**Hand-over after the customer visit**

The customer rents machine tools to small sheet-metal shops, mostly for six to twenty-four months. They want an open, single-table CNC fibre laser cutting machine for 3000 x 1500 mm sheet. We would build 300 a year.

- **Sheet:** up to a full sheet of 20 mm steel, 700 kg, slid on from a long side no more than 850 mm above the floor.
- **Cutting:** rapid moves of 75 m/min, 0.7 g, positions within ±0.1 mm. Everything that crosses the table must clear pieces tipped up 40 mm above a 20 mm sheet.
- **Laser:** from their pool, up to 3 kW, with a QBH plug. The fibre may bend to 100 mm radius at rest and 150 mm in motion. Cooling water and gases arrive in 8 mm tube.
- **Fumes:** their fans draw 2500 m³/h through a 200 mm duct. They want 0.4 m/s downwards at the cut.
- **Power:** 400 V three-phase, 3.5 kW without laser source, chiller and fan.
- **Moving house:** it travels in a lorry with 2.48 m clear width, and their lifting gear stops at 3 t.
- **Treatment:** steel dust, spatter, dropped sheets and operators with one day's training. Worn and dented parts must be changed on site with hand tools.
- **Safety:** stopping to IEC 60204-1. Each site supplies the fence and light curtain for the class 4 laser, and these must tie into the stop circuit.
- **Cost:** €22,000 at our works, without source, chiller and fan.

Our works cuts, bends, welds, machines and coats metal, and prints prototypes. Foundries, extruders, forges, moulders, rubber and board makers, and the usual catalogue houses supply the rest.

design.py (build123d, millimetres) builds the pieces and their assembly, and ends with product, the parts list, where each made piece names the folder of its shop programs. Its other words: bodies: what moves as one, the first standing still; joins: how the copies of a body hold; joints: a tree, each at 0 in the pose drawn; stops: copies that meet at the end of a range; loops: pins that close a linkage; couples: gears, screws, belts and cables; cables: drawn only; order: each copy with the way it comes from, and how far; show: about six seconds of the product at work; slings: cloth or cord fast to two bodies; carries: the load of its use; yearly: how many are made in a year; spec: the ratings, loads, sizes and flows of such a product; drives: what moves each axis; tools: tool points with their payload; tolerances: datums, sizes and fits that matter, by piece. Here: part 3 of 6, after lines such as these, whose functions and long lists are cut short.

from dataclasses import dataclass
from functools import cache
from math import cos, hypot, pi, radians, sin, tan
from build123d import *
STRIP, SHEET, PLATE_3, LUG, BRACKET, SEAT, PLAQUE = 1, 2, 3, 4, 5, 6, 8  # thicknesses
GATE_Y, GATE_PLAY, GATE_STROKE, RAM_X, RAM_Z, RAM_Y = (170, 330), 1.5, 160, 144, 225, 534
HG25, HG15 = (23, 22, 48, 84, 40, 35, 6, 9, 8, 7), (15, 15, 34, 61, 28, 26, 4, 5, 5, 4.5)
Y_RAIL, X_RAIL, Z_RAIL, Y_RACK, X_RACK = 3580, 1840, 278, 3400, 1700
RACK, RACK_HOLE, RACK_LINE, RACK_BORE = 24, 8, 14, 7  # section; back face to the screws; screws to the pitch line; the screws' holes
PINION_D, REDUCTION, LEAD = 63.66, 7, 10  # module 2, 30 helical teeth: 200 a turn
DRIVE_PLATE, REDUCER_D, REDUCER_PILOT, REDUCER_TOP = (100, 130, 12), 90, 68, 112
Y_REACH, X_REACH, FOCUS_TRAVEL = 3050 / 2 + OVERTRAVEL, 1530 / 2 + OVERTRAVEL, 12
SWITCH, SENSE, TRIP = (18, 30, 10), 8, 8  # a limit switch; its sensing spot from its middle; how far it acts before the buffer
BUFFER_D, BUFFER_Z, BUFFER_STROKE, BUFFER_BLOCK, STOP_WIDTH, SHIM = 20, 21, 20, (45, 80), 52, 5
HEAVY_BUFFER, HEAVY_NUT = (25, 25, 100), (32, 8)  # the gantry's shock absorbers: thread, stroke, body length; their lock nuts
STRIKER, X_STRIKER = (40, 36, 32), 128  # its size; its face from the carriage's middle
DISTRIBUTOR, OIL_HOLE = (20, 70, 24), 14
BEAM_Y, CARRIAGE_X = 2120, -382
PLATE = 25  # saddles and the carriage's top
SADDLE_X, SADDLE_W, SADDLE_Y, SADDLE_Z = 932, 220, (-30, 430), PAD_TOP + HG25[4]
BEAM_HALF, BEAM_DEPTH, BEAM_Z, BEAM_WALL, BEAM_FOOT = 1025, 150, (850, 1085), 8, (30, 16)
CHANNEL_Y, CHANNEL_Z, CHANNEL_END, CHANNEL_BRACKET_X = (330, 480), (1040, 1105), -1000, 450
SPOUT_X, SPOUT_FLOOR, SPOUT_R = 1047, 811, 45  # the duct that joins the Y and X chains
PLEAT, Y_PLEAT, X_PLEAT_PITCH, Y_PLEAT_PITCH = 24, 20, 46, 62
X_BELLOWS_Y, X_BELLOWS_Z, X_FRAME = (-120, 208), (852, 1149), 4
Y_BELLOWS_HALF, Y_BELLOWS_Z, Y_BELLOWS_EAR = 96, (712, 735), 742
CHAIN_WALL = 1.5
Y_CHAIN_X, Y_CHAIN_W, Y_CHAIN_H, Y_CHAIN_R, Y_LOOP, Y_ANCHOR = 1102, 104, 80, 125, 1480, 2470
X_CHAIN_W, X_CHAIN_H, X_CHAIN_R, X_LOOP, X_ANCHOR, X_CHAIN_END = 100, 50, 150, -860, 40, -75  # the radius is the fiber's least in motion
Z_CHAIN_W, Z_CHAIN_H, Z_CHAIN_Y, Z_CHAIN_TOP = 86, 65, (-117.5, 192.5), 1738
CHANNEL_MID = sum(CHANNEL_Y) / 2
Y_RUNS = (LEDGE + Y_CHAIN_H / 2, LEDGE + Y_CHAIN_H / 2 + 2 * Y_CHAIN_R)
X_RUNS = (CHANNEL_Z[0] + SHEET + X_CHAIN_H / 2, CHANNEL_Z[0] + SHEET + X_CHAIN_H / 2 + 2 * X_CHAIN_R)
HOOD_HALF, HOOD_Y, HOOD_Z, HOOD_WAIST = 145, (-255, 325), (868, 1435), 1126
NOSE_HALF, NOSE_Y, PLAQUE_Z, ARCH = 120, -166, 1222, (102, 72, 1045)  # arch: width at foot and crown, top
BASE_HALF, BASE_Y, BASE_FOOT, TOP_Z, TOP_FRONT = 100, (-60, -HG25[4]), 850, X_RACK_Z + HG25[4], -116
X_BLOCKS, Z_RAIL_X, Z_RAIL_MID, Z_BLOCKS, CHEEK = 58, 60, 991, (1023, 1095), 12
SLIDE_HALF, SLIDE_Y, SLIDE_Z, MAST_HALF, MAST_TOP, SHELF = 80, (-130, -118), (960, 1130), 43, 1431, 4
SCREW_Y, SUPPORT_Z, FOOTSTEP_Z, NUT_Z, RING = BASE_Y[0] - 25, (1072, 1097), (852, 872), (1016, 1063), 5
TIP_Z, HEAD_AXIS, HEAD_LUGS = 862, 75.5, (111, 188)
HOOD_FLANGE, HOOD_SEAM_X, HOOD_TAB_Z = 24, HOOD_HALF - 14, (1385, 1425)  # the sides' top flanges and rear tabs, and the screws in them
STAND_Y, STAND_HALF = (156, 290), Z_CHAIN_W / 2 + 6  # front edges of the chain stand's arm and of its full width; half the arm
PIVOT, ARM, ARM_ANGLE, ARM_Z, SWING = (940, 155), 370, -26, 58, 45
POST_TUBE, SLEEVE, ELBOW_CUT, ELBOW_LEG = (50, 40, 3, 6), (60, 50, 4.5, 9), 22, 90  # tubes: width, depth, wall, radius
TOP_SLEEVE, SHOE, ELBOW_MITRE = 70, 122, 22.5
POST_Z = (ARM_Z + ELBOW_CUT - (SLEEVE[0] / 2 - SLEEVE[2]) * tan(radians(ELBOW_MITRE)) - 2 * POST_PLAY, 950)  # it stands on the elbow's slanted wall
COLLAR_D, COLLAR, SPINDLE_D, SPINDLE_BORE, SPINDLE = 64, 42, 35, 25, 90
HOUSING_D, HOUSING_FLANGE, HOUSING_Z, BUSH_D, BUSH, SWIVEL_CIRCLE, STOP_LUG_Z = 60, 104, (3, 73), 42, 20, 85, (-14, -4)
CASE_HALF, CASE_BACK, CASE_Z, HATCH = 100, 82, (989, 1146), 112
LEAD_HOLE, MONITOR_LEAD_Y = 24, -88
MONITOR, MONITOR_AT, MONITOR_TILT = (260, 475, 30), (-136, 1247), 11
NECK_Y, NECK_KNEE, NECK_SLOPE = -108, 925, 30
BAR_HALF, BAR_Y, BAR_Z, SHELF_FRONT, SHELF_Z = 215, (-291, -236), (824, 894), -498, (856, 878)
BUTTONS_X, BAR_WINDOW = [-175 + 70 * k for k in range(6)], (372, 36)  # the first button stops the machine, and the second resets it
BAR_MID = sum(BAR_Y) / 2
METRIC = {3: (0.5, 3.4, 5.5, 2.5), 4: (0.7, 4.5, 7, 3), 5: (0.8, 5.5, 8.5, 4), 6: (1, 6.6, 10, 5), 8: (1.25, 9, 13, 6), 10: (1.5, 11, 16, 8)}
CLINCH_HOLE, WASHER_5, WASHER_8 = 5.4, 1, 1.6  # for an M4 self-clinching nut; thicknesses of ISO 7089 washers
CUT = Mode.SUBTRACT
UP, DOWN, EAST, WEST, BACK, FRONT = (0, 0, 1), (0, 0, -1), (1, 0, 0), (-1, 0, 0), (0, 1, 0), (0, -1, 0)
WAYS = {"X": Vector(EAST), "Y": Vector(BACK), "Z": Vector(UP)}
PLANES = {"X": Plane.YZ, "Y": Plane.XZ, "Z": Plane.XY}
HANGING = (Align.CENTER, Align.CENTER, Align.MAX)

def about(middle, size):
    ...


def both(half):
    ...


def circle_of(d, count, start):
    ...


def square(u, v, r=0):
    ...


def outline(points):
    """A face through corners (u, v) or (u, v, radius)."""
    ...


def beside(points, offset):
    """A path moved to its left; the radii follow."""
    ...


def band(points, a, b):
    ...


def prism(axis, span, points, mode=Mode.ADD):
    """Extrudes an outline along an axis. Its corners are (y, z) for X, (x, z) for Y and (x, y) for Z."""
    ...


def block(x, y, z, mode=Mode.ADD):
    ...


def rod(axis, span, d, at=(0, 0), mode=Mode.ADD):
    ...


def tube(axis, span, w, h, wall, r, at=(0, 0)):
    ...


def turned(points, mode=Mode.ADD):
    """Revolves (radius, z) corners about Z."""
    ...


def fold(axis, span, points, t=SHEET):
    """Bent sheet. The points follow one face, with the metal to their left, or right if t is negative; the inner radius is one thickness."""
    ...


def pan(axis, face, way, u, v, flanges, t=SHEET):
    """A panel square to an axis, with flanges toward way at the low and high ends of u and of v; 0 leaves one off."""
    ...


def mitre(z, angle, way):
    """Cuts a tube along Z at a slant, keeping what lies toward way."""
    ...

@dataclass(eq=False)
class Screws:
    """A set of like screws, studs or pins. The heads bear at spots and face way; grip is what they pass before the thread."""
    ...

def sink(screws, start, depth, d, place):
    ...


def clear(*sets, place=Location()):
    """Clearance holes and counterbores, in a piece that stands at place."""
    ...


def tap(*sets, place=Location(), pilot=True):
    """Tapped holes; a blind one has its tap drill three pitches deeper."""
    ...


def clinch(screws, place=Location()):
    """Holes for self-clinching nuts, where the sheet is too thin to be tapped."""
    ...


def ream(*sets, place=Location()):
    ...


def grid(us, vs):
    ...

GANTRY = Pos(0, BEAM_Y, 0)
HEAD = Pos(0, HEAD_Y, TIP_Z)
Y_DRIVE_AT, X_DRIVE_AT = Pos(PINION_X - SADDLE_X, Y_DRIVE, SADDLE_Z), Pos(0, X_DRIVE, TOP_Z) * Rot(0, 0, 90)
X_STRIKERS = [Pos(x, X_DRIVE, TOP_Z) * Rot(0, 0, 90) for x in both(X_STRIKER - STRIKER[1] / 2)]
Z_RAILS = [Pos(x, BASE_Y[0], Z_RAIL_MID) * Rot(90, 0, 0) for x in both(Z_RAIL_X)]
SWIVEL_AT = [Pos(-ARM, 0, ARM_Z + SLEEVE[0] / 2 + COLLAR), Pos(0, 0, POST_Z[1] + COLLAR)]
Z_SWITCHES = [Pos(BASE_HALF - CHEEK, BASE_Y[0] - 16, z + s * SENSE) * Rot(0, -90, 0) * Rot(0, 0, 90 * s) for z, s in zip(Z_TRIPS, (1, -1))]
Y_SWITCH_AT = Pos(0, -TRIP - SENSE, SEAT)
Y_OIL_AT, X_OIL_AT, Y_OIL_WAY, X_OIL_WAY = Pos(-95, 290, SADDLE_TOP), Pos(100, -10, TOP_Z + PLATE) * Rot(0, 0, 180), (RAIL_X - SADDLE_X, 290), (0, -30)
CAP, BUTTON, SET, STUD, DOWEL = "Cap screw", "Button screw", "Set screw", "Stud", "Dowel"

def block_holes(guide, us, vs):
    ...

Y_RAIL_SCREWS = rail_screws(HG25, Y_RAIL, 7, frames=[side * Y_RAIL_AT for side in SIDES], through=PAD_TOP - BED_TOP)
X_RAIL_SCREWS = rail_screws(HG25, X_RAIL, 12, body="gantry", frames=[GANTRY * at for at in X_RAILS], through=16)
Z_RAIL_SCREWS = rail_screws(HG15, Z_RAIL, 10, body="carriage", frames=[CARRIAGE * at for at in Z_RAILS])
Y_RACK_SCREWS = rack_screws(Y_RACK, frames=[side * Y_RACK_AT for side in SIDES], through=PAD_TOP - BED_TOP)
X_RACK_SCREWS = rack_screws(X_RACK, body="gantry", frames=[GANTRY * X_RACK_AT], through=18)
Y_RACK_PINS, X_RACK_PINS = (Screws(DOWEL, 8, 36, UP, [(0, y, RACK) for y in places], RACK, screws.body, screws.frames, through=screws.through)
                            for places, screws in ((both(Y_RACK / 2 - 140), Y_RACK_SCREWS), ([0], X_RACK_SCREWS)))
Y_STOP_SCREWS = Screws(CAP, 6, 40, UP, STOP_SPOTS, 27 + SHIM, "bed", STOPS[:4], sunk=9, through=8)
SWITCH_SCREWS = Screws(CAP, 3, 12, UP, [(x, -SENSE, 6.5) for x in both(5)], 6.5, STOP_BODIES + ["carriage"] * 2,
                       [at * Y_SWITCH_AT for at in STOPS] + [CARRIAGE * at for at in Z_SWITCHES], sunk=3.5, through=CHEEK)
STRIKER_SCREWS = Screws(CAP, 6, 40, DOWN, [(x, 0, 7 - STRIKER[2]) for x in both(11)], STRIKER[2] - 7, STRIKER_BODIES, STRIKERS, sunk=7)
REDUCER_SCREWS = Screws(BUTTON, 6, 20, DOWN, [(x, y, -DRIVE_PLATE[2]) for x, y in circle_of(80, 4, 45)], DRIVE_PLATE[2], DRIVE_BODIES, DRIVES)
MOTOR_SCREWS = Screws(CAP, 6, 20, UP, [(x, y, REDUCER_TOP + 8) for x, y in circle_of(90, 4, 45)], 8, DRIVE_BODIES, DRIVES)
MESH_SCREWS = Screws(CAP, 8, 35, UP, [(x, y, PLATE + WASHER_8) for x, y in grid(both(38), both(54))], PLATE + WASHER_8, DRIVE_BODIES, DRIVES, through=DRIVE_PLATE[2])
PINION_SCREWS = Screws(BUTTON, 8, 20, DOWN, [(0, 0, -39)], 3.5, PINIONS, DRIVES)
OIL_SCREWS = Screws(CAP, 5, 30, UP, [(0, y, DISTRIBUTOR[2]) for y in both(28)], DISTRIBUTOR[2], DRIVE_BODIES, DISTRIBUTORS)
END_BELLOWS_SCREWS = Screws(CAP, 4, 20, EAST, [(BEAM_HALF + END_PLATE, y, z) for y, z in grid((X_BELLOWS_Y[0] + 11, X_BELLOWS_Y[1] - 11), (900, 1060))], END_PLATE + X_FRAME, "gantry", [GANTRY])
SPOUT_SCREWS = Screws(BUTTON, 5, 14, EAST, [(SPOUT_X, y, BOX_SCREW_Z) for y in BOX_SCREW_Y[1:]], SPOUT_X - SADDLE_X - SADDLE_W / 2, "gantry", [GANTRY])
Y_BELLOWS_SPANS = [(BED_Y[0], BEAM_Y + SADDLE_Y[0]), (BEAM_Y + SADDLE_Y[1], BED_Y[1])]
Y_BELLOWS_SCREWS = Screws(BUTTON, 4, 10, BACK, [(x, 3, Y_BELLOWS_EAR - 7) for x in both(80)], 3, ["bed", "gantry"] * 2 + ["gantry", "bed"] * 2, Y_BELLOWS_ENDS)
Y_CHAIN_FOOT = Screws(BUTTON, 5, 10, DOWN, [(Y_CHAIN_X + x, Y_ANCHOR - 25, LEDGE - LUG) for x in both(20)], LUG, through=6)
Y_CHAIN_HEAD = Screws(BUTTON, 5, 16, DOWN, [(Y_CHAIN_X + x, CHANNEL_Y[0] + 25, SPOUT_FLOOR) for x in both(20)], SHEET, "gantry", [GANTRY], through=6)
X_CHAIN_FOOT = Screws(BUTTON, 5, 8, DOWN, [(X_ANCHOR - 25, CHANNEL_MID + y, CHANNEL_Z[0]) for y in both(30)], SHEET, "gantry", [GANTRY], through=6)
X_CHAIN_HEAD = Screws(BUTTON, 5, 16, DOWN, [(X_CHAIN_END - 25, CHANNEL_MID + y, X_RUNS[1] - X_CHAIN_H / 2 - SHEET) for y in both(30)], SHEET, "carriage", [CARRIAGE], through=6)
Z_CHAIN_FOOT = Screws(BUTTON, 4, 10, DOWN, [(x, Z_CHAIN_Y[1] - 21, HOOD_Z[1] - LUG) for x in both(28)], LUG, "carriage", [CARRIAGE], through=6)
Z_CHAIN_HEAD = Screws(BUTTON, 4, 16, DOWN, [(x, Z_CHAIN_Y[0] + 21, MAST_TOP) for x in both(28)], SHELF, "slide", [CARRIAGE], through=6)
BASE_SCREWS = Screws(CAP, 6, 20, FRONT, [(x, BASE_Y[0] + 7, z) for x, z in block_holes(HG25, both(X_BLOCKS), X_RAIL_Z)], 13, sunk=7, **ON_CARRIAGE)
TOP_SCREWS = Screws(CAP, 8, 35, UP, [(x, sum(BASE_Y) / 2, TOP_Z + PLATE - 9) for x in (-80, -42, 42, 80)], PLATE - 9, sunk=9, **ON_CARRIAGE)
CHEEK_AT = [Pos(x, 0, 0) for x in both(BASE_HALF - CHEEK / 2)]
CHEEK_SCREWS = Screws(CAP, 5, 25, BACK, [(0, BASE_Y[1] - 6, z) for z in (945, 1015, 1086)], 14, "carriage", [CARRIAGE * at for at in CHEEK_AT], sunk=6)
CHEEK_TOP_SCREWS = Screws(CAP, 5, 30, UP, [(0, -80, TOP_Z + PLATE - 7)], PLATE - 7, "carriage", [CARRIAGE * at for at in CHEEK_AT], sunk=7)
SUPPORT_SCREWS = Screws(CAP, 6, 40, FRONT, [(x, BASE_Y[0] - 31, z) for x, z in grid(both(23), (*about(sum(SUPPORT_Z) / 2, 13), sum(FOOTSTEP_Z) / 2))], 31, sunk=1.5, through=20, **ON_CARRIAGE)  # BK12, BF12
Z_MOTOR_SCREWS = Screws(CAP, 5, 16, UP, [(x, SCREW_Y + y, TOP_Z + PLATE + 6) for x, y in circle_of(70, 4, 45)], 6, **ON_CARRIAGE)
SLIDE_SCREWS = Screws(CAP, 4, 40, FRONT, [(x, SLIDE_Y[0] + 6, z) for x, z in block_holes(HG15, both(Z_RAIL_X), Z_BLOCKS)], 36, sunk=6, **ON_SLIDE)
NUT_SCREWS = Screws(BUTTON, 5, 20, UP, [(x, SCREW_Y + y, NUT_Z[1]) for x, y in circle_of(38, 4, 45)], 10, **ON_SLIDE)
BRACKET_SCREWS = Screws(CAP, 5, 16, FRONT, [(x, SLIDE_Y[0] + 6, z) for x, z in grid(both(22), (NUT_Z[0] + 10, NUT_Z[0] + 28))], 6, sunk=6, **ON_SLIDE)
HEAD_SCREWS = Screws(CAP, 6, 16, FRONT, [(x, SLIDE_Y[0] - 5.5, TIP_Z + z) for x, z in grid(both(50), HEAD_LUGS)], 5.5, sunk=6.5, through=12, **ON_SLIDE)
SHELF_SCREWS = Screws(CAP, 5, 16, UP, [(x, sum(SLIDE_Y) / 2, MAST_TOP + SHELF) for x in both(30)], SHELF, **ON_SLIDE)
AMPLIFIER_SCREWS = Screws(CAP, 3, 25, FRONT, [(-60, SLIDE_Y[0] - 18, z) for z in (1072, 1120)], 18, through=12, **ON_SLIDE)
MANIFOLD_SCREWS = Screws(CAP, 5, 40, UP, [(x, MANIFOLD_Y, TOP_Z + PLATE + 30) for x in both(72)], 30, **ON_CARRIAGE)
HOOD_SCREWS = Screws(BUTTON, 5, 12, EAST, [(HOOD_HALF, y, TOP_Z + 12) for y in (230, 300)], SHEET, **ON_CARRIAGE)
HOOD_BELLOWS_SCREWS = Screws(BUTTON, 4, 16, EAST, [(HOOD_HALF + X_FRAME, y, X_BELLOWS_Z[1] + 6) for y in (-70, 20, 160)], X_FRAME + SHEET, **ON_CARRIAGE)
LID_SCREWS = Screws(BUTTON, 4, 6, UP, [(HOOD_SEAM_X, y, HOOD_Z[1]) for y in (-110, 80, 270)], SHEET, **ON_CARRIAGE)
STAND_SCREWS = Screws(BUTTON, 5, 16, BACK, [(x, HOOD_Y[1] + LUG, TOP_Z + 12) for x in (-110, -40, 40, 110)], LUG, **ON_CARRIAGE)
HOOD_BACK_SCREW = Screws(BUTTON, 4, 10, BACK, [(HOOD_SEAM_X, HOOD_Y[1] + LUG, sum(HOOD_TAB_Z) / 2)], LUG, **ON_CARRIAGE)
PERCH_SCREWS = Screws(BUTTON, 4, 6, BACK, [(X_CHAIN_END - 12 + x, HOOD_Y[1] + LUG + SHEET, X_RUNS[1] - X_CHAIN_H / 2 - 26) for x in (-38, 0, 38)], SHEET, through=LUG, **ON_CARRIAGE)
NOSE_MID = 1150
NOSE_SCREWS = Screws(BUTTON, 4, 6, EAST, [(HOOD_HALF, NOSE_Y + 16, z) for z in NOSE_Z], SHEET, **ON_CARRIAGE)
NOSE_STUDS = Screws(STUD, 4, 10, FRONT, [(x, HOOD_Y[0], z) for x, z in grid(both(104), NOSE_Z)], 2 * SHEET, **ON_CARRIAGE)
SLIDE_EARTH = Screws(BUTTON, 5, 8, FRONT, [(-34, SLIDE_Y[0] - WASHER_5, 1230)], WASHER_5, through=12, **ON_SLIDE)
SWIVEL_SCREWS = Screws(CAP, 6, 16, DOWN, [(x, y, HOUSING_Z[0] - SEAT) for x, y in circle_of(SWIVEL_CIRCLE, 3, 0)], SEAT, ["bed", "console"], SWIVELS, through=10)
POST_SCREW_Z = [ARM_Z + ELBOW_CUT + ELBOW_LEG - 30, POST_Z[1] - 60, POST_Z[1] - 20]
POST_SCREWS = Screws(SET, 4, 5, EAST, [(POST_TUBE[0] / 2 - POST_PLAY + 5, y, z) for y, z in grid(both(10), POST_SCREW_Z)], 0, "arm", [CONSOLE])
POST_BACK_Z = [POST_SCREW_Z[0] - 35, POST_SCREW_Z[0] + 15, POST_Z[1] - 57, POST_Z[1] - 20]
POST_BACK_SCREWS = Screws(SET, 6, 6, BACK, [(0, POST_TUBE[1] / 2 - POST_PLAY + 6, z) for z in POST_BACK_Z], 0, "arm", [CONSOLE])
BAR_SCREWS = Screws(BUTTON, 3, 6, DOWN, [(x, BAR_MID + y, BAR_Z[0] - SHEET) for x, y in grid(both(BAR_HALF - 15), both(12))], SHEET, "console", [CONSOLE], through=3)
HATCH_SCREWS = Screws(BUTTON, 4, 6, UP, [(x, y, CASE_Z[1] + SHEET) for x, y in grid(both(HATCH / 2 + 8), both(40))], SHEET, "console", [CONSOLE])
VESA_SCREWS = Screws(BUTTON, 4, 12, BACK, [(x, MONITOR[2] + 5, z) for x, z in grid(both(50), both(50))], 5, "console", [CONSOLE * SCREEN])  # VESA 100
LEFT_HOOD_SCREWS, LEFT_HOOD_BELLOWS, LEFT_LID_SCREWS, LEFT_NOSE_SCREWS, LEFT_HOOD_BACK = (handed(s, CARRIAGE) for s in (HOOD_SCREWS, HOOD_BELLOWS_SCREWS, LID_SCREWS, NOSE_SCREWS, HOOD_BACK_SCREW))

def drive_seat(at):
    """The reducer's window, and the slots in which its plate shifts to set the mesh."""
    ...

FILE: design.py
@cache
def make_spout_plate():
    with BuildPart() as plate:
        prism("X", (SPOUT_X - PLATE_3, SPOUT_X), square(CHANNEL_Y, (SADDLE_Z + 2, CHANNEL_Z[0]), 2))
        clear(SPOUT_SCREWS)
    return plate.part


@cache
def make_drive_plate():
    w, h, t = DRIVE_PLATE
    with BuildPart() as plate:
        prism("Z", (-t, 0), square(both(w / 2), both(h / 2), 6))
        turned([(0, -t), (REDUCER_PILOT / 2, -t), (REDUCER_PILOT / 2, -0.5), (REDUCER_PILOT / 2 + 0.5, 0), (0, 0)], CUT)
        clear(REDUCER_SCREWS)
        tap(MESH_SCREWS)
    return plate.part


@cache
def make_pinion_washer():
    with BuildPart() as washer:
        turned(square((4.5, 14), (-36 - PLATE_3, -36)))
    return washer.part


@cache
def make_stop_bracket():
    """Carries the switch that acts before the buffer; the origin lies under the buffer's face."""
    with BuildPart() as bracket:
        prism("Z", (0, SEAT), square(both(STOP_WIDTH / 2), (-38, BUFFER_BLOCK[1]), 3))
        clear(Y_STOP_SCREWS)
        tap(SWITCH_SCREWS, place=Y_SWITCH_AT.inverse())
    return bracket.part


@cache
def make_stop_shim():
    """Its thickness is picked at assembly, so that the striker passes 2 over the switch."""
    with BuildPart() as shim:
        prism("Z", (-SHIM, 0), square(both(STOP_WIDTH / 2), (BUFFER_BLOCK[0] - 25, BUFFER_BLOCK[1] + 4), 3))
        clear(Y_STOP_SCREWS)
    return shim.part


@cache
def make_buffer_block(d=BUFFER_D):
    with BuildPart() as holder:
        block(both(STOP_WIDTH / 2), BUFFER_BLOCK, (SEAT, 2 * BUFFER_Z - SEAT))
        rod("Y", BUFFER_BLOCK, d, (0, BUFFER_Z), CUT)  # M20 x 1.5, or M25 x 1.5 for the gantry
        clear(Y_STOP_SCREWS)
    return holder.part


@cache
def make_heavy_buffer_block():
    return make_buffer_block(HEAVY_BUFFER[0])


@cache
def make_striker():
    with BuildPart() as striker:
        block(both(STRIKER[0] / 2), both(STRIKER[1] / 2), (-STRIKER[2], 0))
        clear(STRIKER_SCREWS)
    return striker.part


# ---------------------------------------------------------------- carriage and Z unit


@cache
def make_carriage_base():
    with BuildPart() as base:
        block(both(BASE_HALF), BASE_Y, (BASE_FOOT, TOP_Z))
        clear(BASE_SCREWS)
        tap(TOP_SCREWS, SUPPORT_SCREWS)
        for at in Z_RAILS:
            tap(Z_RAIL_SCREWS, place=at.inverse())
        for at in CHEEK_AT:
            clear(CHEEK_SCREWS, place=at.inverse())
    return base.part


Z_MOTOR_PILOT, TOP_WINDOW = 50, (both(95), (160, 215), 12)


@cache
def make_carriage_top():
    span = (TOP_Z, TOP_Z + PLATE)
    with BuildPart() as top:
        prism("Z", span, square(both(HOOD_HALF - SHEET), (TOP_FRONT, HOOD_Y[1]), 2))
        drive_seat(X_DRIVE_AT)
        rod("Z", span, Z_MOTOR_PILOT, (0, SCREW_Y), CUT)
        rod("Y", (TOP_FRONT, SCREW_Y), 5.5, (11, TOP_Z + 5), CUT)  # lets a key onto the coupling's clamp screw
        prism("Z", span, square(*TOP_WINDOW), CUT)
        rod("Z", span, OIL_HOLE, X_OIL_WAY, CUT)
        tap(OIL_SCREWS, place=X_OIL_AT.inverse())
        clear(TOP_SCREWS)
        tap(Z_MOTOR_SCREWS, MANIFOLD_SCREWS, HOOD_SCREWS, LEFT_HOOD_SCREWS, HOOD_BELLOWS_SCREWS, LEFT_HOOD_BELLOWS, STAND_SCREWS)
        for at in CHEEK_AT:
            clear(CHEEK_TOP_SCREWS, place=at.inverse())
        for at in X_STRIKERS:
            tap(STRIKER_SCREWS, place=at.inverse())
    return top.part


@cache
def make_carriage_cheek():
    with BuildPart() as cheek:
        block(both(CHEEK / 2), (TOP_FRONT + 1, BASE_Y[0]), (BASE_FOOT, TOP_Z))
        tap(CHEEK_SCREWS, CHEEK_TOP_SCREWS)
        for at in Z_SWITCHES:
            tap(SWITCH_SCREWS, place=at.inverse() * CHEEK_AT[1])
    return cheek.part


@cache
def make_slide():
    side = [(SLIDE_HALF, SLIDE_Z[0], 6), (SLIDE_HALF, SLIDE_Z[1], 4), (MAST_HALF, SLIDE_Z[1], 12), (MAST_HALF, MAST_TOP, 2)]
    with BuildPart() as slide:
        prism("Y", SLIDE_Y, side + [(-x, z, r) for x, z, r in side[::-1]])
        prism("Y", SLIDE_Y, square(both(24), (1190, 1380), 12), CUT)
        clear(SLIDE_SCREWS, BRACKET_SCREWS)
        tap(HEAD_SCREWS, SHELF_SCREWS, AMPLIFIER_SCREWS, SLIDE_EARTH)
    return slide.part


@cache
def make_slide_spacer():
    with BuildPart() as spacer:
        block(both(HG15[2] / 2), (SLIDE_Y[1], BASE_Y[0] - HG15[4]), (Z_BLOCKS[0] - 30, Z_BLOCKS[1] + 30))
        sink(SLIDE_SCREWS, 0, SLIDE_SCREWS.grip, METRIC[4][1], Pos(Z_RAIL_X, 0, 0))
    return spacer.part


NUT_D = 28


@cache
def make_nut_bracket():
    top = NUT_Z[1] - NUT_SCREWS.grip
    with BuildPart() as bracket:
        block(both(30), (SLIDE_Y[1], BASE_Y[0] - 4), (NUT_Z[0], top))
        rod("Z", (NUT_Z[0], top), NUT_D, (0, SCREW_Y), CUT)
        tap(NUT_SCREWS, BRACKET_SCREWS)
    return bracket.part


@cache
def make_chain_shelf():
    """A fork, open to the front: the fiber is laid in with its plug on."""
    span, (front, back) = (MAST_TOP, MAST_TOP + SHELF), about(Z_CHAIN_Y[0], Z_CHAIN_H + 6)
    with BuildPart() as shelf:
        prism("Z", span, square(both(Z_CHAIN_W / 2 + 3), (front, back), 3))
        prism("Z", span, square(both(38), (front - 10, SLIDE_Y[0] - 2), 4), CUT)
        clear(SHELF_SCREWS, Z_CHAIN_HEAD)
    return shelf.part


@cache
def make_right_hood_side():
    """Its top flange carries a lid, and its rear tab is screwed to the chain stand."""
    top, leg, back = HOOD_Z[1] - SHEET, X_BELLOWS_Y[0] + PLEAT + 2, HOOD_Y[1] - 2 * SHEET
    relief = [(HOOD_Y[1], HOOD_TAB_Z[0] - SHEET), *[(back - SHEET, z, SHEET / 2) for z in (HOOD_TAB_Z[0] - SHEET, HOOD_TAB_Z[0])], (back, HOOD_TAB_Z[0])]
    with BuildPart() as side:
        prism("X", (HOOD_HALF - SHEET, HOOD_HALF), [(NOSE_Y + 2, HOOD_Z[0]), (leg, HOOD_Z[0]), (leg, HOOD_WAIST, 5), (HOOD_Y[1], HOOD_WAIST), *relief, (back, top - 2 * SHEET), (NOSE_Y + 2, top - 2 * SHEET)])
        fold("Y", (NOSE_Y + 30, STAND_Y[1] - 4), [(HOOD_HALF, top - 20), (HOOD_HALF, top), (HOOD_HALF - HOOD_FLANGE, top)])
        fold("Z", HOOD_TAB_Z, [(HOOD_HALF, back - 20), (HOOD_HALF, HOOD_Y[1]), (HOOD_HALF - HOOD_FLANGE, HOOD_Y[1])])
        clear(HOOD_SCREWS, HOOD_BELLOWS_SCREWS, NOSE_SCREWS)
        clinch(LID_SCREWS)
        clinch(HOOD_BACK_SCREW)
    return side.part


@cache
def make_left_hood_side():
    return mirror(make_right_hood_side(), Plane.YZ)


HOOD_INLET, HOOD_INLET_AT = (90, 44), (-5, X_RUNS[1])


@cache
def make_hood_lid():
    """One of two halves. Nothing hangs on it or is threaded through it, so it comes off sideways."""
    notch, slot, back = STAND_HALF + 0.5, about(Z_CHAIN_Y[0], Z_CHAIN_H + 12), STAND_Y[1] - 0.5
    with BuildPart() as lid:
        prism("Z", (HOOD_Z[1] - SHEET, HOOD_Z[1]), [(0.25, HOOD_Y[0]), (NOSE_HALF, HOOD_Y[0]), (HOOD_HALF, NOSE_Y), (HOOD_HALF, back), (notch, back, 4), (notch, STAND_Y[0] - 0.5, 4), (0.25, STAND_Y[0] - 0.5),
                                                    (0.25, slot[1]), (notch, slot[1], 4), (notch, slot[0], 4), (0.25, slot[0])])
        clear(LID_SCREWS)
    return lid.part


@cache
def make_chain_stand():
    """The head cover's back wall, fast on the carriage. It carries the ends of the X and Z chains, and its windows pass the fiber's plug."""
    span, back = (HOOD_Z[1] - LUG, HOOD_Z[1]), HOOD_Y[1] + LUG
    with BuildPart() as stand:
        pan("Z", HOOD_Z[1], -1, both(HOOD_HALF), (STAND_Y[1], back), (0, 0, 0, HOOD_Z[1] - HOOD_WAIST), LUG)
        prism("Z", span, [(-STAND_HALF, STAND_Y[1]), (-STAND_HALF, STAND_Y[0], 4), (STAND_HALF, STAND_Y[0], 4), (STAND_HALF, STAND_Y[1])])
        prism("Z", span, square(both(39), (Z_CHAIN_Y[1] - 6, Z_CHAIN_Y[1] + 30), 4), CUT)
        prism("Y", (HOOD_Y[1], back), square(*map(about, HOOD_INLET_AT, HOOD_INLET), 10), CUT)
        clear(STAND_SCREWS, Z_CHAIN_FOOT, HOOD_BACK_SCREW, LEFT_HOOD_BACK)
        tap(PERCH_SCREWS)
    return stand.part


@cache
def make_chain_perch():
    """Takes the X chain's moving end."""
    top, wall = X_RUNS[1] - X_CHAIN_H / 2, HOOD_Y[1] + LUG
    with BuildPart() as perch:
        fold("X", about(X_CHAIN_END - 12, 104), [(wall, top - 40), (wall, top), (CHANNEL_MID + X_CHAIN_W / 2 + 5, top)], -SHEET)
        clear(PERCH_SCREWS, X_CHAIN_HEAD)
    return perch.part


@cache
def make_hood_cheek():
    inner, front = HOOD_HALF - SHEET, HOOD_Y[0] + SHEET
    with BuildPart() as cheek:
        fold("Z", about(NOSE_MID, 2 * (NOSE_MID - HOOD_Z[0])), [(NOSE_HALF - 26, front), (NOSE_HALF, front), (inner, NOSE_Y), (inner, NOSE_Y + 26)])
        clear(NOSE_STUDS)
        clinch(NOSE_SCREWS)
    return cheek.part


@cache
def make_hood_front():
    span, (foot, crown, top) = (HOOD_Y[0], HOOD_Y[0] + SHEET), ARCH
    with BuildPart() as front:
        block(both(NOSE_HALF - 1), span, (HOOD_Z[0], HOOD_Z[1] - SHEET))
        prism("Y", span, [(-foot / 2, HOOD_Z[0]), (foot / 2, HOOD_Z[0]), (crown / 2, top, crown / 2), (-crown / 2, top, crown / 2)], CUT)
        sink(NOSE_STUDS, 0, SHEET, 4, Location())
    return front.part


@cache
def make_hood_plaque():
    with BuildPart() as plaque:
        block(both(NOSE_HALF), (HOOD_Y[0] - PLAQUE, HOOD_Y[0]), (PLAQUE_Z, HOOD_Z[1]))
    return plaque.part


# ---------------------------------------------------------------- console

ELBOW_MID = ELBOW_CUT * 2 ** 0.5

ARM_SPAN = (20 - ARM, -ELBOW_CUT - 30)
NECK_DROP = (NECK_Y - BAR_Y[1]) * tan(radians(NECK_SLOPE))
NECK_RUN = (NECK_Y - BAR_Y[1]) / cos(radians(NECK_SLOPE))
NECK_MITRE = (90 - NECK_SLOPE) / 2
BAR_TUBE = (BAR_Y[1] - BAR_Y[0], BAR_Z[1] - BAR_Z[0], 3, 4)


def sleeve_holes(sides, backs, zero=0):
    """Tapped for the set screws at these heights."""
    for y, z in grid(both(10), sides):
        rod("X", (0, SLEEVE[0]), POST_SCREWS.d, (y, z - zero), CUT)
    for z in backs:
        rod("Y", (0, SLEEVE[1]), POST_BACK_SCREWS.d, (0, z - zero), CUT)


@cache
def make_elbow_leg():
    with BuildPart() as leg:
        tube("Z", (-20, ELBOW_LEG), *SLEEVE)
        mitre(0, -ELBOW_MITRE, 1)
        sleeve_holes(POST_SCREW_Z[:1], POST_BACK_Z[:2], ARM_Z + ELBOW_CUT)
    return leg.part


@cache
def make_elbow_foot():
    with BuildPart() as foot:
        tube("Z", (-20, ELBOW_LEG), *SLEEVE)
        mitre(0, -ELBOW_MITRE, 1)
    return foot.part


@cache
def make_elbow_wedge():
    with BuildPart() as wedge:
        tube("Z", both(40), *SLEEVE)
        mitre(-ELBOW_MID / 2, -ELBOW_MITRE, 1)
        mitre(ELBOW_MID / 2, ELBOW_MITRE, -1)
    return wedge.part


@cache
def make_arm_tube():
    with BuildPart() as arm:
        tube("X", ARM_SPAN, POST_TUBE[1], POST_TUBE[0], *POST_TUBE[2:], (0, ARM_Z - SLEEVE[0] / 2 + SLEEVE[2] + POST_TUBE[0] / 2))  # it lies on the sleeves' floor
    return arm.part


@cache
def make_arm_shoe():
    with BuildPart() as shoe:
        tube("X", both(SHOE / 2), SLEEVE[1], SLEEVE[0], *SLEEVE[2:])
        rod("Z", (0, SLEEVE[0]), SPINDLE_BORE, mode=CUT)
    return shoe.part


@cache
def make_shoe_cap():
    with BuildPart() as cap:
        prism("X", (-SHOE / 2 - PLATE_3, -SHOE / 2), square(both(SLEEVE[1] / 2 - 1), both(SLEEVE[0] / 2 - 1), SLEEVE[3] - 1))
    return cap.part


@cache
def make_console_post():
    with BuildPart() as post:
        tube("Z", POST_Z, *POST_TUBE)
    return post.part


@cache
def make_top_sleeve():
    with BuildPart() as sleeve:
        tube("Z", (POST_Z[1] - TOP_SLEEVE, POST_Z[1]), *SLEEVE)
        sleeve_holes(POST_SCREW_Z[1:], POST_BACK_Z[2:])
    return sleeve.part


THREAD_START, JOURNAL = HOUSING_Z[1] + 4, SPINDLE_D - 0.1  # the bushes close by 0.06 as they are pressed in
SPINDLE_PROFILE = [(COLLAR_D / 2, -COLLAR), (COLLAR_D / 2, -0.5), (COLLAR_D / 2 - 0.5, 0), (JOURNAL / 2, 0), (JOURNAL / 2, SPINDLE - 1), (JOURNAL / 2 - 1, SPINDLE)]


@cache
def make_spindle():
    """Hollow for the cables; M35 x 1.5 at the top for a KM7 nut."""
    with BuildPart() as spindle:
        turned([(SPINDLE_BORE / 2, -COLLAR), *SPINDLE_PROFILE, (SPINDLE_BORE / 2, SPINDLE)])
    return spindle.part


@cache
def make_stop_lug():
    """Swings between the heads of two of the housing's screws."""
    with BuildPart() as lug:
        block(both(6), (COLLAR_D / 2, COLLAR_D / 2 + 16), STOP_LUG_Z)
    return lug.part


HOUSING_PROFILE = [(HOUSING_FLANGE / 2, HOUSING_Z[0]), (HOUSING_FLANGE / 2, HOUSING_Z[0] + 10), (HOUSING_D / 2, HOUSING_Z[0] + 10), (HOUSING_D / 2, HOUSING_Z[1] - 1), (HOUSING_D / 2 - 1, HOUSING_Z[1])]


@cache
def make_swivel_housing():
    (low, high), r = HOUSING_Z, BUSH_D / 2
    with BuildPart() as housing:
        turned([(r, low + 0.5), (r + 0.5, low), *HOUSING_PROFILE, (r + 0.5, high), (r, high - 0.5)])
        tap(SWIVEL_SCREWS)
    return housing.part


BUSH_PROFILE = [(25, -3), (25, 0), (BUSH_D / 2 + 0.04, 0), (BUSH_D / 2 + 0.04, BUSH - 0.5), (BUSH_D / 2 - 0.46, BUSH)]  # 0.08 tight in the housing


@cache
def make_swivel_bush():
    r = SPINDLE_D / 2
    with BuildPart() as bush:
        turned([(r, -2.5), (r + 0.5, -3), *BUSH_PROFILE, (r + 0.5, BUSH), (r, BUSH - 0.5)])
    return bush.part


def slant(z, behind):
    """y at height z of the plane that lies so far behind the monitor's face."""
    return MONITOR_AT[0] + (z - MONITOR_AT[1]) * tan(radians(MONITOR_TILT)) + behind / cos(radians(MONITOR_TILT))


CASE_FLOOR, CASE_BEHIND = CASE_Z[0] + SEAT, MONITOR[2] + BRACKET
CASE_SIDE = [(slant(CASE_FLOOR, CASE_BEHIND), CASE_FLOOR), (slant(CASE_Z[1], CASE_BEHIND), CASE_Z[1], 2 * SHEET), (CASE_BACK, CASE_Z[1], 2 * SHEET), (CASE_BACK, CASE_FLOOR)]


@cache
def make_case_floor():
    span = (CASE_Z[0], CASE_FLOOR)
    with BuildPart() as floor:
        block(both(CASE_HALF), (round(CASE_SIDE[0][0]), CASE_BACK), span)
        rod("Z", span, COLLAR_D + 2, mode=CUT)
        rod("Z", span, LEAD_HOLE, (0, NECK_Y), CUT)
        clear(SWIVEL_SCREWS, place=SWIVEL_AT[1].inverse())
    return floor.part


@cache
def make_case_wrap():
    lifted = CASE_FLOOR + 0.5
    with BuildPart() as wrap:
        fold("X", both(CASE_HALF - PLATE_3), [(slant(lifted, CASE_BEHIND), lifted), *CASE_SIDE[1:]], -SHEET)
        prism("Z", (CASE_Z[1] - SHEET, CASE_Z[1]), square(both(HATCH / 2), both(HATCH / 2), 8), CUT)
        rod("Z", (CASE_Z[1] - SHEET, CASE_Z[1]), LEAD_HOLE, (0, MONITOR_LEAD_Y), CUT)
        clinch(HATCH_SCREWS)
    return wrap.part


@cache
def make_case_side():
    with BuildPart() as side:
        prism("X", (0, PLATE_3), CASE_SIDE)
    return side.part


@cache
def make_case_hatch():
    with BuildPart() as hatch:
        prism("Z", (CASE_Z[1], CASE_Z[1] + SHEET), square(both(HATCH / 2 + 16), both(HATCH / 2 + 6), 6))
        clear(HATCH_SCREWS)
    return hatch.part


@cache
def make_monitor_plate():
    side = [(65, -190, 6), (65, -35, 15), (40, 0, 20), (65, 35, 15), (65, 65, 12), (35, 65, 12)]
    with BuildPart() as plate:
        prism("Y", (MONITOR[2], CASE_BEHIND), side + [(0, 30, 20)] + [(-x, z, r) for x, z, r in side[::-1]])
        clear(VESA_SCREWS)
    return plate.part


@cache
def make_neck():
    with BuildPart() as neck:
        tube("Z", (-20, CASE_Z[0] - NECK_KNEE), POST_TUBE[1], POST_TUBE[0], *POST_TUBE[2:])
        mitre(0, -NECK_MITRE, 1)
    return neck.part


@cache
def make_neck_reach():
    with BuildPart() as reach:
        tube("Z", (-NECK_RUN - 20, 20), POST_TUBE[1], POST_TUBE[0], *POST_TUBE[2:])
        mitre(0, NECK_MITRE, -1)
        mitre(-NECK_RUN, -NECK_SLOPE, 1)
    return reach.part


@cache
def make_button_bar():
    with BuildPart() as bar:
        tube("X", both(BAR_HALF - SHEET), *BAR_TUBE, (sum(BAR_Y) / 2, sum(BAR_Z) / 2))
        for x in BUTTONS_X:
            rod("Z", (BAR_Z[1] - 3, BAR_Z[1]), 22, (x, sum(BAR_Y) / 2), CUT)  # M22 x 1
        rod("Y", (BAR_Y[1] - 3, BAR_Y[1]), 24, (0, NECK_KNEE - NECK_DROP), CUT)
        prism("Z", (BAR_Z[0], BAR_Z[0] + 3), square(both(BAR_WINDOW[0] / 2), about(BAR_MID, BAR_WINDOW[1]), 8), CUT)  # the buttons are plugged in from below
        tap(BAR_SCREWS)
    return bar.part


@cache
def make_bar_cover():
    with BuildPart() as cover:
        prism("Z", (BAR_Z[0] - SHEET, BAR_Z[0]), square(both(BAR_HALF - 7), about(BAR_MID, BAR_WINDOW[1] + 10), 3))
        clear(BAR_SCREWS)
    return cover.part


@cache
def make_bar_cap():
    with BuildPart() as cap:
        prism("X", (0, SHEET), square(BAR_Y, BAR_Z, BAR_TUBE[3]))
    return cap.part


@cache
def make_keyboard_tray():
    depth = SHELF_Z[1] - SHELF_Z[0]
    with BuildPart() as tray:
        pan("Z", SHELF_Z[1], -1, both(BAR_HALF), (SHELF_FRONT, BAR_Y[0]), (depth,) * 4)
    return tray.part


@cache
def make_tray_fence():
    """Keeps the keyboard from sliding off the front left corner."""
    x, y, foot, top = 3 - BAR_HALF, SHELF_FRONT + 3, SHELF_Z[1], SHELF_Z[1] + 16
    with BuildPart() as fence:
        fold("Z", (foot, top), [(x, y + 60), (x, y), (x + 60, y)])
        prism("X", (x, x + SHEET), [(y + 50, foot), (y + 115, foot), (y + 115, top, 14), (y + 50, top)])
        prism("Y", (y, y + SHEET), [(x + 50, foot), (x + 205, foot), (x + 205, top, 14), (x + 50, top)])
    return fence.part


# ---------------------------------------------------------------- bought parts: fasteners


def hexagon(flats):
    return circle_of(flats / cos(pi / 6), 6, 0)


@cache
def make_fastener(kind, d, length):
    """ISO 4762 cap screw, ISO 7380 button screw, ISO 4026 set screw, clinch stud or ISO 2338 dowel."""
    r, (_, _, head, key) = d / 2, METRIC[d]
    dome, high = {3: 5.7, 4: 7.6, 5: 9.5, 6: 10.5, 8: 14, 10: 17.5}[d] / 2, 0.55 * d
    top = {CAP: [(head / 2, 0), (head / 2, 0.9 * d), (0.45 * head, d), (0, d)],
           BUTTON: [(dome, 0), (dome, 0.15 * high), (0.9 * dome, 0.4 * high), (0.4 * dome, high), (0, high)]}.get(kind, [(0, 0)])
    with BuildPart() as fastener:
        if kind in (STUD, DOWEL):
            turned([(0, 0), (r, 0), (r, length - 0.5), (r - 0.5, length), (0, length)])
        else:
            turned([(0, -length), (r - 0.5, -length), (r, 0.5 - length), (r, 0), *top])
            prism("Z", (top[-1][1] - 0.35 * d, top[-1][1]), hexagon(key if kind == CAP else 0.7 * key if kind == BUTTON else r), CUT)
    return fastener.part


@cache
def make_nut(d, flats, height):
    with BuildPart() as nut:
        prism("Z", (0, height), hexagon(flats))
        rod("Z", (0, height), d, mode=CUT)
    return nut.part


@cache
def make_clinch_nut():
    with BuildPart() as nut:
        turned([(2, -0.9), (CLINCH_HOLE / 2, -0.9), (CLINCH_HOLE / 2, 0), (3.95, 0), (3.95, 2), (2, 2)])
    return nut.part


@cache
def make_ring(outside, bore, height):
    with BuildPart() as ring:
        turned(square((bore / 2, outside / 2), (0, height)))
    return ring.part


@cache
def make_levelling_foot():
    with BuildPart() as foot:
        turned([(0, 0), (50, 0), (50, 6), (20, 14), (10, 14), (10, 85), (0, 85)])
        prism("Z", (14, 22), hexagon(24))
    return foot.part


# ---------------------------------------------------------------- bought parts: guides and drives


def rail_section(guide, play=0):
    half, high = guide[0] / 2 + play, guide[1]
    side = [(half, -play), (half, 0.3 * high), (half - 0.14 * high, 0.44 * high), (half - 0.14 * high, 0.56 * high), (half, 0.7 * high), (half, 0.9 * high + play), (half - 0.1 * high, high + play)]
    return side + [(-x, z) for x, z in side[::-1]]


def guide_rail(guide, length, screws):
    with BuildPart() as rail:
        prism("Y", both(length / 2), rail_section(guide))
        clear(screws)
    return rail.part


def block_screws(guide):
    return Screws(CAP, guide[6], 6, UP, [(x, y, guide[4]) for x, y in block_holes(guide, [0], [0])], 0, through=guide[8])


@cache
def make_guide_block(guide):
    width, length, top = guide[2:5]
    with BuildPart() as carriage:
        block(both(width / 2), both(0.35 * length), (0.14 * top, top))
        block(both(width / 2 - 0.5), both(length / 2), (0.14 * top, top - 1))  # ball returns and wipers
        prism("Y", both(length / 2), rail_section(guide, 0.04), CUT)
        tap(block_screws(guide))
    return carriage.part


@cache
def make_y_rail():
    return guide_rail(HG25, Y_RAIL, Y_RAIL_SCREWS)


@cache
def make_x_rail():
    return guide_rail(HG25, X_RAIL, X_RAIL_SCREWS)


@cache
def make_z_rail():
    return guide_rail(HG15, Z_RAIL, Z_RAIL_SCREWS)


def rack(length, screws, pins):
    with BuildPart() as bar:
        block((-RACK_HOLE, RACK_LINE - 0.05), both(length / 2), (0, RACK))
        clear(screws)
        ream(pins)
    return bar.part


@cache
def make_y_rack():
    return rack(Y_RACK, Y_RACK_SCREWS, Y_RACK_PINS)


@cache
def make_x_rack():
    return rack(X_RACK, X_RACK_SCREWS, X_RACK_PINS)


@cache
def make_pinion():
    r = PINION_D / 2 - 0.05
    with BuildPart() as pinion:
        turned([(15, -39), (r - 1, -39), (r, -38), (r, -18), (r - 1, -17), (20, -17), (20, -5), (11.5, -5), (11, -5.5), (11, -36), (15, -36)])
        block((0, 13.8), both(3), (-36, -5), CUT)  # DIN 6885 keyway
    return pinion.part


@cache
def make_reducer():
    with BuildPart() as case:
        turned([(0, -4), (REDUCER_PILOT / 2, -4), (REDUCER_PILOT / 2, 0), (REDUCER_D / 2, 0), (REDUCER_D / 2, 70), (0, 70)])
        prism("Z", (70, REDUCER_TOP), square(both(REDUCER_D / 2), both(REDUCER_D / 2), 8))
        turned([(0, -4), (15.04, -4), (15.04, 20), (31, 20), (31, 50.5), (8.04, 50.5), (8.04, 70), (22, 70), (22, REDUCER_TOP - 4), (35, REDUCER_TOP - 4), (35, REDUCER_TOP), (0, REDUCER_TOP)], CUT)
        tap(REDUCER_SCREWS, MOTOR_SCREWS, pilot=False)
    return case.part


@cache
def make_reducer_output():
    with BuildPart() as shaft:
        turned([(0, -35.5), (10.5, -35.5), (11, -35), (11, -5), (15, -5), (15, 20.05), (30, 20.05), (30, 50.45), (0, 50.45)])
        block((0, 13.5), both(3), (-34, -6))  # key 6 x 6 x 28: 62 MPa on its flank at the peak of 48 N m
        tap(PINION_SCREWS, pilot=False)
    return shaft.part


@cache
def make_reducer_input():
    with BuildPart() as hub:
        turned([(0, 50.6), (8, 50.6), (8, 70.05), (20, 70.05), (20, 104), (9.5, 104), (9.5, 76), (0, 76)])
    return hub.part


SERVO_80, SERVO_60 = (80, 70, 19, 35, 135, 90, 6), (60, 50, 14, 30, 126, 70, 5)  # flange, pilot, shaft, its length, body length, bolt circle, screw


def servo_sockets(size):
    """Heights above the flange: power, encoder and, on the Z motor, brake."""
    return [size[4] - 50, size[4] - 11, size[4] - 80][:3 if size == SERVO_60 else 2]


@cache
def make_servo(size):
    flange, pilot, shaft, _, length, bolts, screw = size
    with BuildPart() as case:
        prism("Z", (0, length - 22), square(both(flange / 2), both(flange / 2), 4))
        for x, y in circle_of(bolts + 8, 4, 45):
            rod("Z", (flange / 10, length), 22, (x, y), CUT)
        rod("Z", (length - 22, length), flange - 14)  # encoder
        rod("Z", (-3, 0), pilot)
        for z in servo_sockets(size):
            rod("X", (-flange / 2 - 14, 0), 20, (0, z))  # keyed
        for at in circle_of(bolts, 4, 45):
            rod("Z", (0, flange / 10), METRIC[screw][1], at, CUT)
        turned([(0, -3), (shaft / 2 + 0.04, -3), (shaft / 2 + 0.04, 18), (flange / 4 + 0.5, 18), (flange / 4 + 0.5, length - 40), (0, length - 40)], CUT)
    return case.part


@cache
def make_servo_rotor(size):
    flange, _, shaft, reach, length = size[:5]
    with BuildPart() as rotor:
        turned([(0, -reach), (shaft / 2, -reach), (shaft / 2, 18.05), (flange / 4, 18.05), (flange / 4, length - 40.05), (0, length - 40.05)])
    return rotor.part


COUPLING_Z, SCREW_TOP = (1108, 1143), 1122


@cache
def make_coupling():
    (low, high), mid = COUPLING_Z, SCREW_TOP + 4
    with BuildPart() as coupling:
        turned([(5, low), (17, low), (17, mid - 4), (14, mid - 4), (14, mid + 4), (17, mid + 4), (17, high), (7, high), (7, mid), (5, mid)])
    return coupling.part


@cache
def make_ball_screw():
    foot, neck = FOOTSTEP_Z[1] + 0.5, SUPPORT_Z[1] + 10
    with BuildPart() as screw:
        turned([(0, FOOTSTEP_Z[0] + 4), (5, FOOTSTEP_Z[0] + 4), (5, foot), (8, foot), (8, SUPPORT_Z[0]), (6, SUPPORT_Z[0]), (6, neck), (5, neck), (5, SCREW_TOP), (0, SCREW_TOP)])
    return screw.part


@cache
def make_ball_nut():
    flange = (NUT_Z[1] - NUT_SCREWS.grip, NUT_Z[1])
    with BuildPart() as nut:
        rod("Z", flange, 48, (0, SCREW_Y))
        block(both(30), about(SCREW_Y, 40), flange, Mode.INTERSECT)
        rod("Z", NUT_Z, NUT_D - 0.04, (0, SCREW_Y))
        rod("Z", NUT_Z, 16.06, (0, SCREW_Y), CUT)
        clear(NUT_SCREWS)
    return nut.part


@cache
def make_screw_support(span, bore):
    with BuildPart() as support:
        block(both(30), (BASE_Y[0] - 32.5, BASE_Y[0]), span)
        block(both(17), (BASE_Y[0] - 43, BASE_Y[0]), span)
        rod("Z", span, bore + 0.04, (0, SCREW_Y), CUT)
        clear(SUPPORT_SCREWS)
    return support.part


@cache
def make_buffer(d=BUFFER_D, stroke=BUFFER_STROKE, length=70):
    body = stroke + 8
    with BuildPart() as buffer:
        rod("Y", (0, 6), 0.6 * d, (0, BUFFER_Z))
        rod("Y", (6, body), 0.3 * d, (0, BUFFER_Z))
        rod("Y", (body, body + length), d, (0, BUFFER_Z))
    return buffer.part


@cache
def make_limit_switch():
    with BuildPart() as switch:
        block(both(SWITCH[0] / 2), both(SWITCH[1] / 2), (0, SWITCH[2]))
        clear(SWITCH_SCREWS)
    return switch.part


OUTLETS = [(DISTRIBUTOR[0] / 2, y, 16) for y in (-12, -4, 4, 12)]


@cache
def make_oil_distributor():
    w, length, high = DISTRIBUTOR
    with BuildPart() as bar:
        block((-w / 2, w / 2 - 4), both(length / 2), (0, high))
        block(both(w / 2), both(length / 2), (0, 10))
        for _, y, z in OUTLETS:
            rod("X", (0, w / 2), 7, (y, z))  # metering units
        clear(OIL_SCREWS)
    return bar.part


RAM_AT, PISTON = Pos(RAM_X, RAM_Y, RAM_Z) * Rot(-90, 0, 0), (25, 40)
ROD_END, RAM_PORTS, PORT_RISE = GATE_Y[1] - RAM_Y - 14, (10, PISTON[1] + GATE_STROKE + 15), 24


@cache
def make_air_cylinder():
    end = PISTON[1] + GATE_STROKE
    with BuildPart() as barrel:
        turned([(5.04, -22), (11, -22), (11, 0), (15, 0), (15, 20), (13.5, 20), (13.5, end + 5), (15, end + 5), (15, end + 25), (0, end + 25), (0, end), (12.5, end), (12.5, PISTON[0]), (5.04, PISTON[0])])
        for z in RAM_PORTS:  # push-in elbows, on top and facing the rear
            rod("Y", (-PORT_RISE, -13), 9, (0, z))
            rod("Z", (z - 5, z + 14), 10, (0, -PORT_RISE))
    return barrel.part


@cache
def make_piston_rod():
    with BuildPart() as piston:
        turned([(0, ROD_END), (5, ROD_END), (5, PISTON[0]), (12.46, PISTON[0]), (12.46, PISTON[1]), (0, PISTON[1])])
    return piston.part


# ---------------------------------------------------------------- bought parts: bellows and chains


def pleated(axis, span, pitch, crest, valley):
    """Fabric 1 thick, folded between two open outlines."""
    folds = 2 * round((span[1] - span[0]) / pitch)
    sections = [outline(band(crest if k % 2 else valley, -1, 0)).outer_wire() for k in range(folds + 1)]
    add(Solid.make_loft([Pos(WAYS[axis] * (span[0] + (span[1] - span[0]) * k / folds)) * (PLANES[axis] * wire) for k, wire in enumerate(sections)], ruled=True))


def y_bellows(span):
    (low, high), half, length = Y_BELLOWS_Z, Y_BELLOWS_HALF, span[1] - span[0]
    crest, valley = ([(-half + inset, low - 14), (-half + inset, top - 3), (3 - half + inset, top), (half - 3 - inset, top), (half - inset, top - 3), (half - inset, low - 3)] for inset, top in ((0, high), (Y_PLEAT, high - Y_PLEAT)))
    with BuildPart() as bellows:
        pleated("Y", both(length / 2 - 3), Y_PLEAT_PITCH, crest, valley)
        for s, angle in ((-1, 0), (1, 180)):
            prism("Y", sorted((s * length / 2, s * (length / 2 - 3))), [(-half, low - 14), (-half, Y_BELLOWS_EAR), (half, Y_BELLOWS_EAR), (half, low - 3), (half - 10, low - 3), (half - 10, low), (10 - half, low), (10 - half, low - 14)])
            clear(Y_BELLOWS_SCREWS, place=(Pos(0, s * length / 2, 0) * Rot(0, 0, angle)).inverse())
    return bellows.part


@cache
def make_long_y_bellows():
    return y_bellows(Y_BELLOWS_SPANS[1])


@cache
def make_short_y_bellows():
    return y_bellows(Y_BELLOWS_SPANS[0])


def x_bellows(carriage_x):
    """From the head cover to the right-hand end plate."""
    (front, back), (low, high), start = X_BELLOWS_Y, X_BELLOWS_Z, carriage_x + HOOD_HALF
    crest, valley = ([(front + inset, low), (front + inset, high - inset - cut), (front + inset + cut, high - inset), (back - inset - cut, high - inset), (back - inset, high - inset - cut), (back - inset, low)] for inset, cut in ((0, 45), (PLEAT, 4)))
    with BuildPart() as bellows:
        pleated("X", (start + X_FRAME, BEAM_HALF - X_FRAME), X_PLEAT_PITCH, crest, valley)
        for span, top in (((start, start + X_FRAME), high + 12), ((BEAM_HALF - X_FRAME, BEAM_HALF), high)):
            prism("X", span, [(front, low), (front, top, 30), (back, top, 30), (back, low), *beside(valley, -2)[::-1]])
        clear(HOOD_BELLOWS_SCREWS, place=Pos(-carriage_x, 0, 0))
        clear(END_BELLOWS_SCREWS)
    return bellows.part


@cache
def make_right_x_bellows():
    return x_bellows(CARRIAGE_X)


@cache
def make_left_x_bellows():
    return mirror(x_bellows(-CARRIAGE_X), Plane.YZ)


def chain(axis, middle, width, height, path):
    """A fully enclosed cable chain along its centre line."""
    prism(axis, about(middle, width), band(path, *both(height / 2)))
    prism(axis, about(middle, width - 2 * CHAIN_WALL), band(path, *both(height / 2 - CHAIN_WALL)), CUT)


def chain_end(screws, place, size, moving=False):
    """The end link's two lugs: threaded at the fixed end, bolted through at the moving one."""
    with Locations(*[place.inverse() * seat * Pos(0, 0, -screws.grip) for seat in screws.seats()]):
        Box(size, size, screws.through, align=HANGING)
    sink(screws, screws.grip, screws.through, METRIC[screws.d][1] if moving else screws.d, place)


Z_RADIUS = (Z_CHAIN_Y[1] - Z_CHAIN_Y[0]) / 2
Y_CHAIN_PATH = [(Y_ANCHOR, Y_RUNS[0]), (Y_LOOP, Y_RUNS[0], Y_CHAIN_R), (Y_LOOP, Y_RUNS[1], Y_CHAIN_R), (BEAM_Y + CHANNEL_Y[0] + 50, Y_RUNS[1])]
X_CHAIN_PATH = [(X_ANCHOR, X_RUNS[0]), (X_LOOP, X_RUNS[0], X_CHAIN_R), (X_LOOP, X_RUNS[1], X_CHAIN_R), (CARRIAGE_X + X_CHAIN_END, X_RUNS[1])]
Z_CHAIN_PATH = [(Z_CHAIN_Y[0], MAST_TOP + SHELF), (Z_CHAIN_Y[0], Z_CHAIN_TOP, Z_RADIUS), (Z_CHAIN_Y[1], Z_CHAIN_TOP, Z_RADIUS), (Z_CHAIN_Y[1], HOOD_Z[1])]


@cache
def make_y_chain():
    with BuildPart() as links:
        chain("X", Y_CHAIN_X, Y_CHAIN_W, Y_CHAIN_H, Y_CHAIN_PATH)
        chain_end(Y_CHAIN_FOOT, Location(), 14)
        chain_end(Y_CHAIN_HEAD, GANTRY.inverse(), 14, moving=True)
    return links.part


@cache
def make_x_chain():
    with BuildPart() as links:
        chain("Y", CHANNEL_MID, X_CHAIN_W, X_CHAIN_H, X_CHAIN_PATH)
        chain_end(X_CHAIN_FOOT, Location(), 14)
        chain_end(X_CHAIN_HEAD, Pos(-CARRIAGE_X, 0, 0), 14, moving=True)
    return links.part


@cache
def make_z_chain():
    with BuildPart() as links:
        chain("X", 0, Z_CHAIN_W, Z_CHAIN_H, Z_CHAIN_PATH)
        chain_end(Z_CHAIN_FOOT, Location(), 22)
        chain_end(Z_CHAIN_HEAD, Location(), 22, moving=True)
    return links.part


# ---------------------------------------------------------------- bought parts: cutting head; the origin is the nozzle's tip

HEAD_HALF, FOCUS_Z = 34, (137, 163)
WATER_PORTS = [(-20, 258), (-7, 258), (7, 212), (21, 140)]
GAS_PORT, HEAD_TOP, PLUG_TOP = (-12, 66), 364, 440
UNION_X, UNION_Z, TUBE_X = 22, 400, HEAD_HALF + 16  # ends and height of the plug's two water unions; where the tubes hang beside the head


@cache
def make_cutting_head():
    h = HEAD_HALF
    with BuildPart() as head:
        prism("Z", (44, 274), [(-h, h), (-h, 8 - h), (14 - h, -h), (h - 14, -h), (h, 8 - h), (h, h)])
        turned([(0, 18), (20.5, 18), (20.5, 28), (19, 28), (26, 44), (0, 44)])
        rod("Z", (274, 336), 45)
        prism("X", both(38), [(h, 102), (HEAD_AXIS, 102), (HEAD_AXIS, 322), (28, 322), (28, 274), (h, 274)])  # focus motor and driver
        for z in HEAD_LUGS:
            prism("Y", (HEAD_AXIS - 12, HEAD_AXIS), square(both(60), about(z, 17), 6))
        block((38, 58), (45, 70), (268, 302))
        rod("Z", (302, 314), 16, (49, 57))  # M16 five-pin plug
        block((-54, -h), both(11), (52, 64))  # height sensor socket
        for x in both(24):
            rod("Y", (-44, -26), 13, (x, 88))  # knobs of the window drawer
        turned([(0, 18), (4, 18), (15, 80), (15, FOCUS_Z[0] - FOCUS_TRAVEL), (22, FOCUS_Z[0] - FOCUS_TRAVEL), (22, FOCUS_Z[1] + FOCUS_TRAVEL), (15, FOCUS_Z[1] + FOCUS_TRAVEL), (15, 336), (0, 336)], CUT)
        clear(HEAD_SCREWS, place=HEAD)
    return head.part
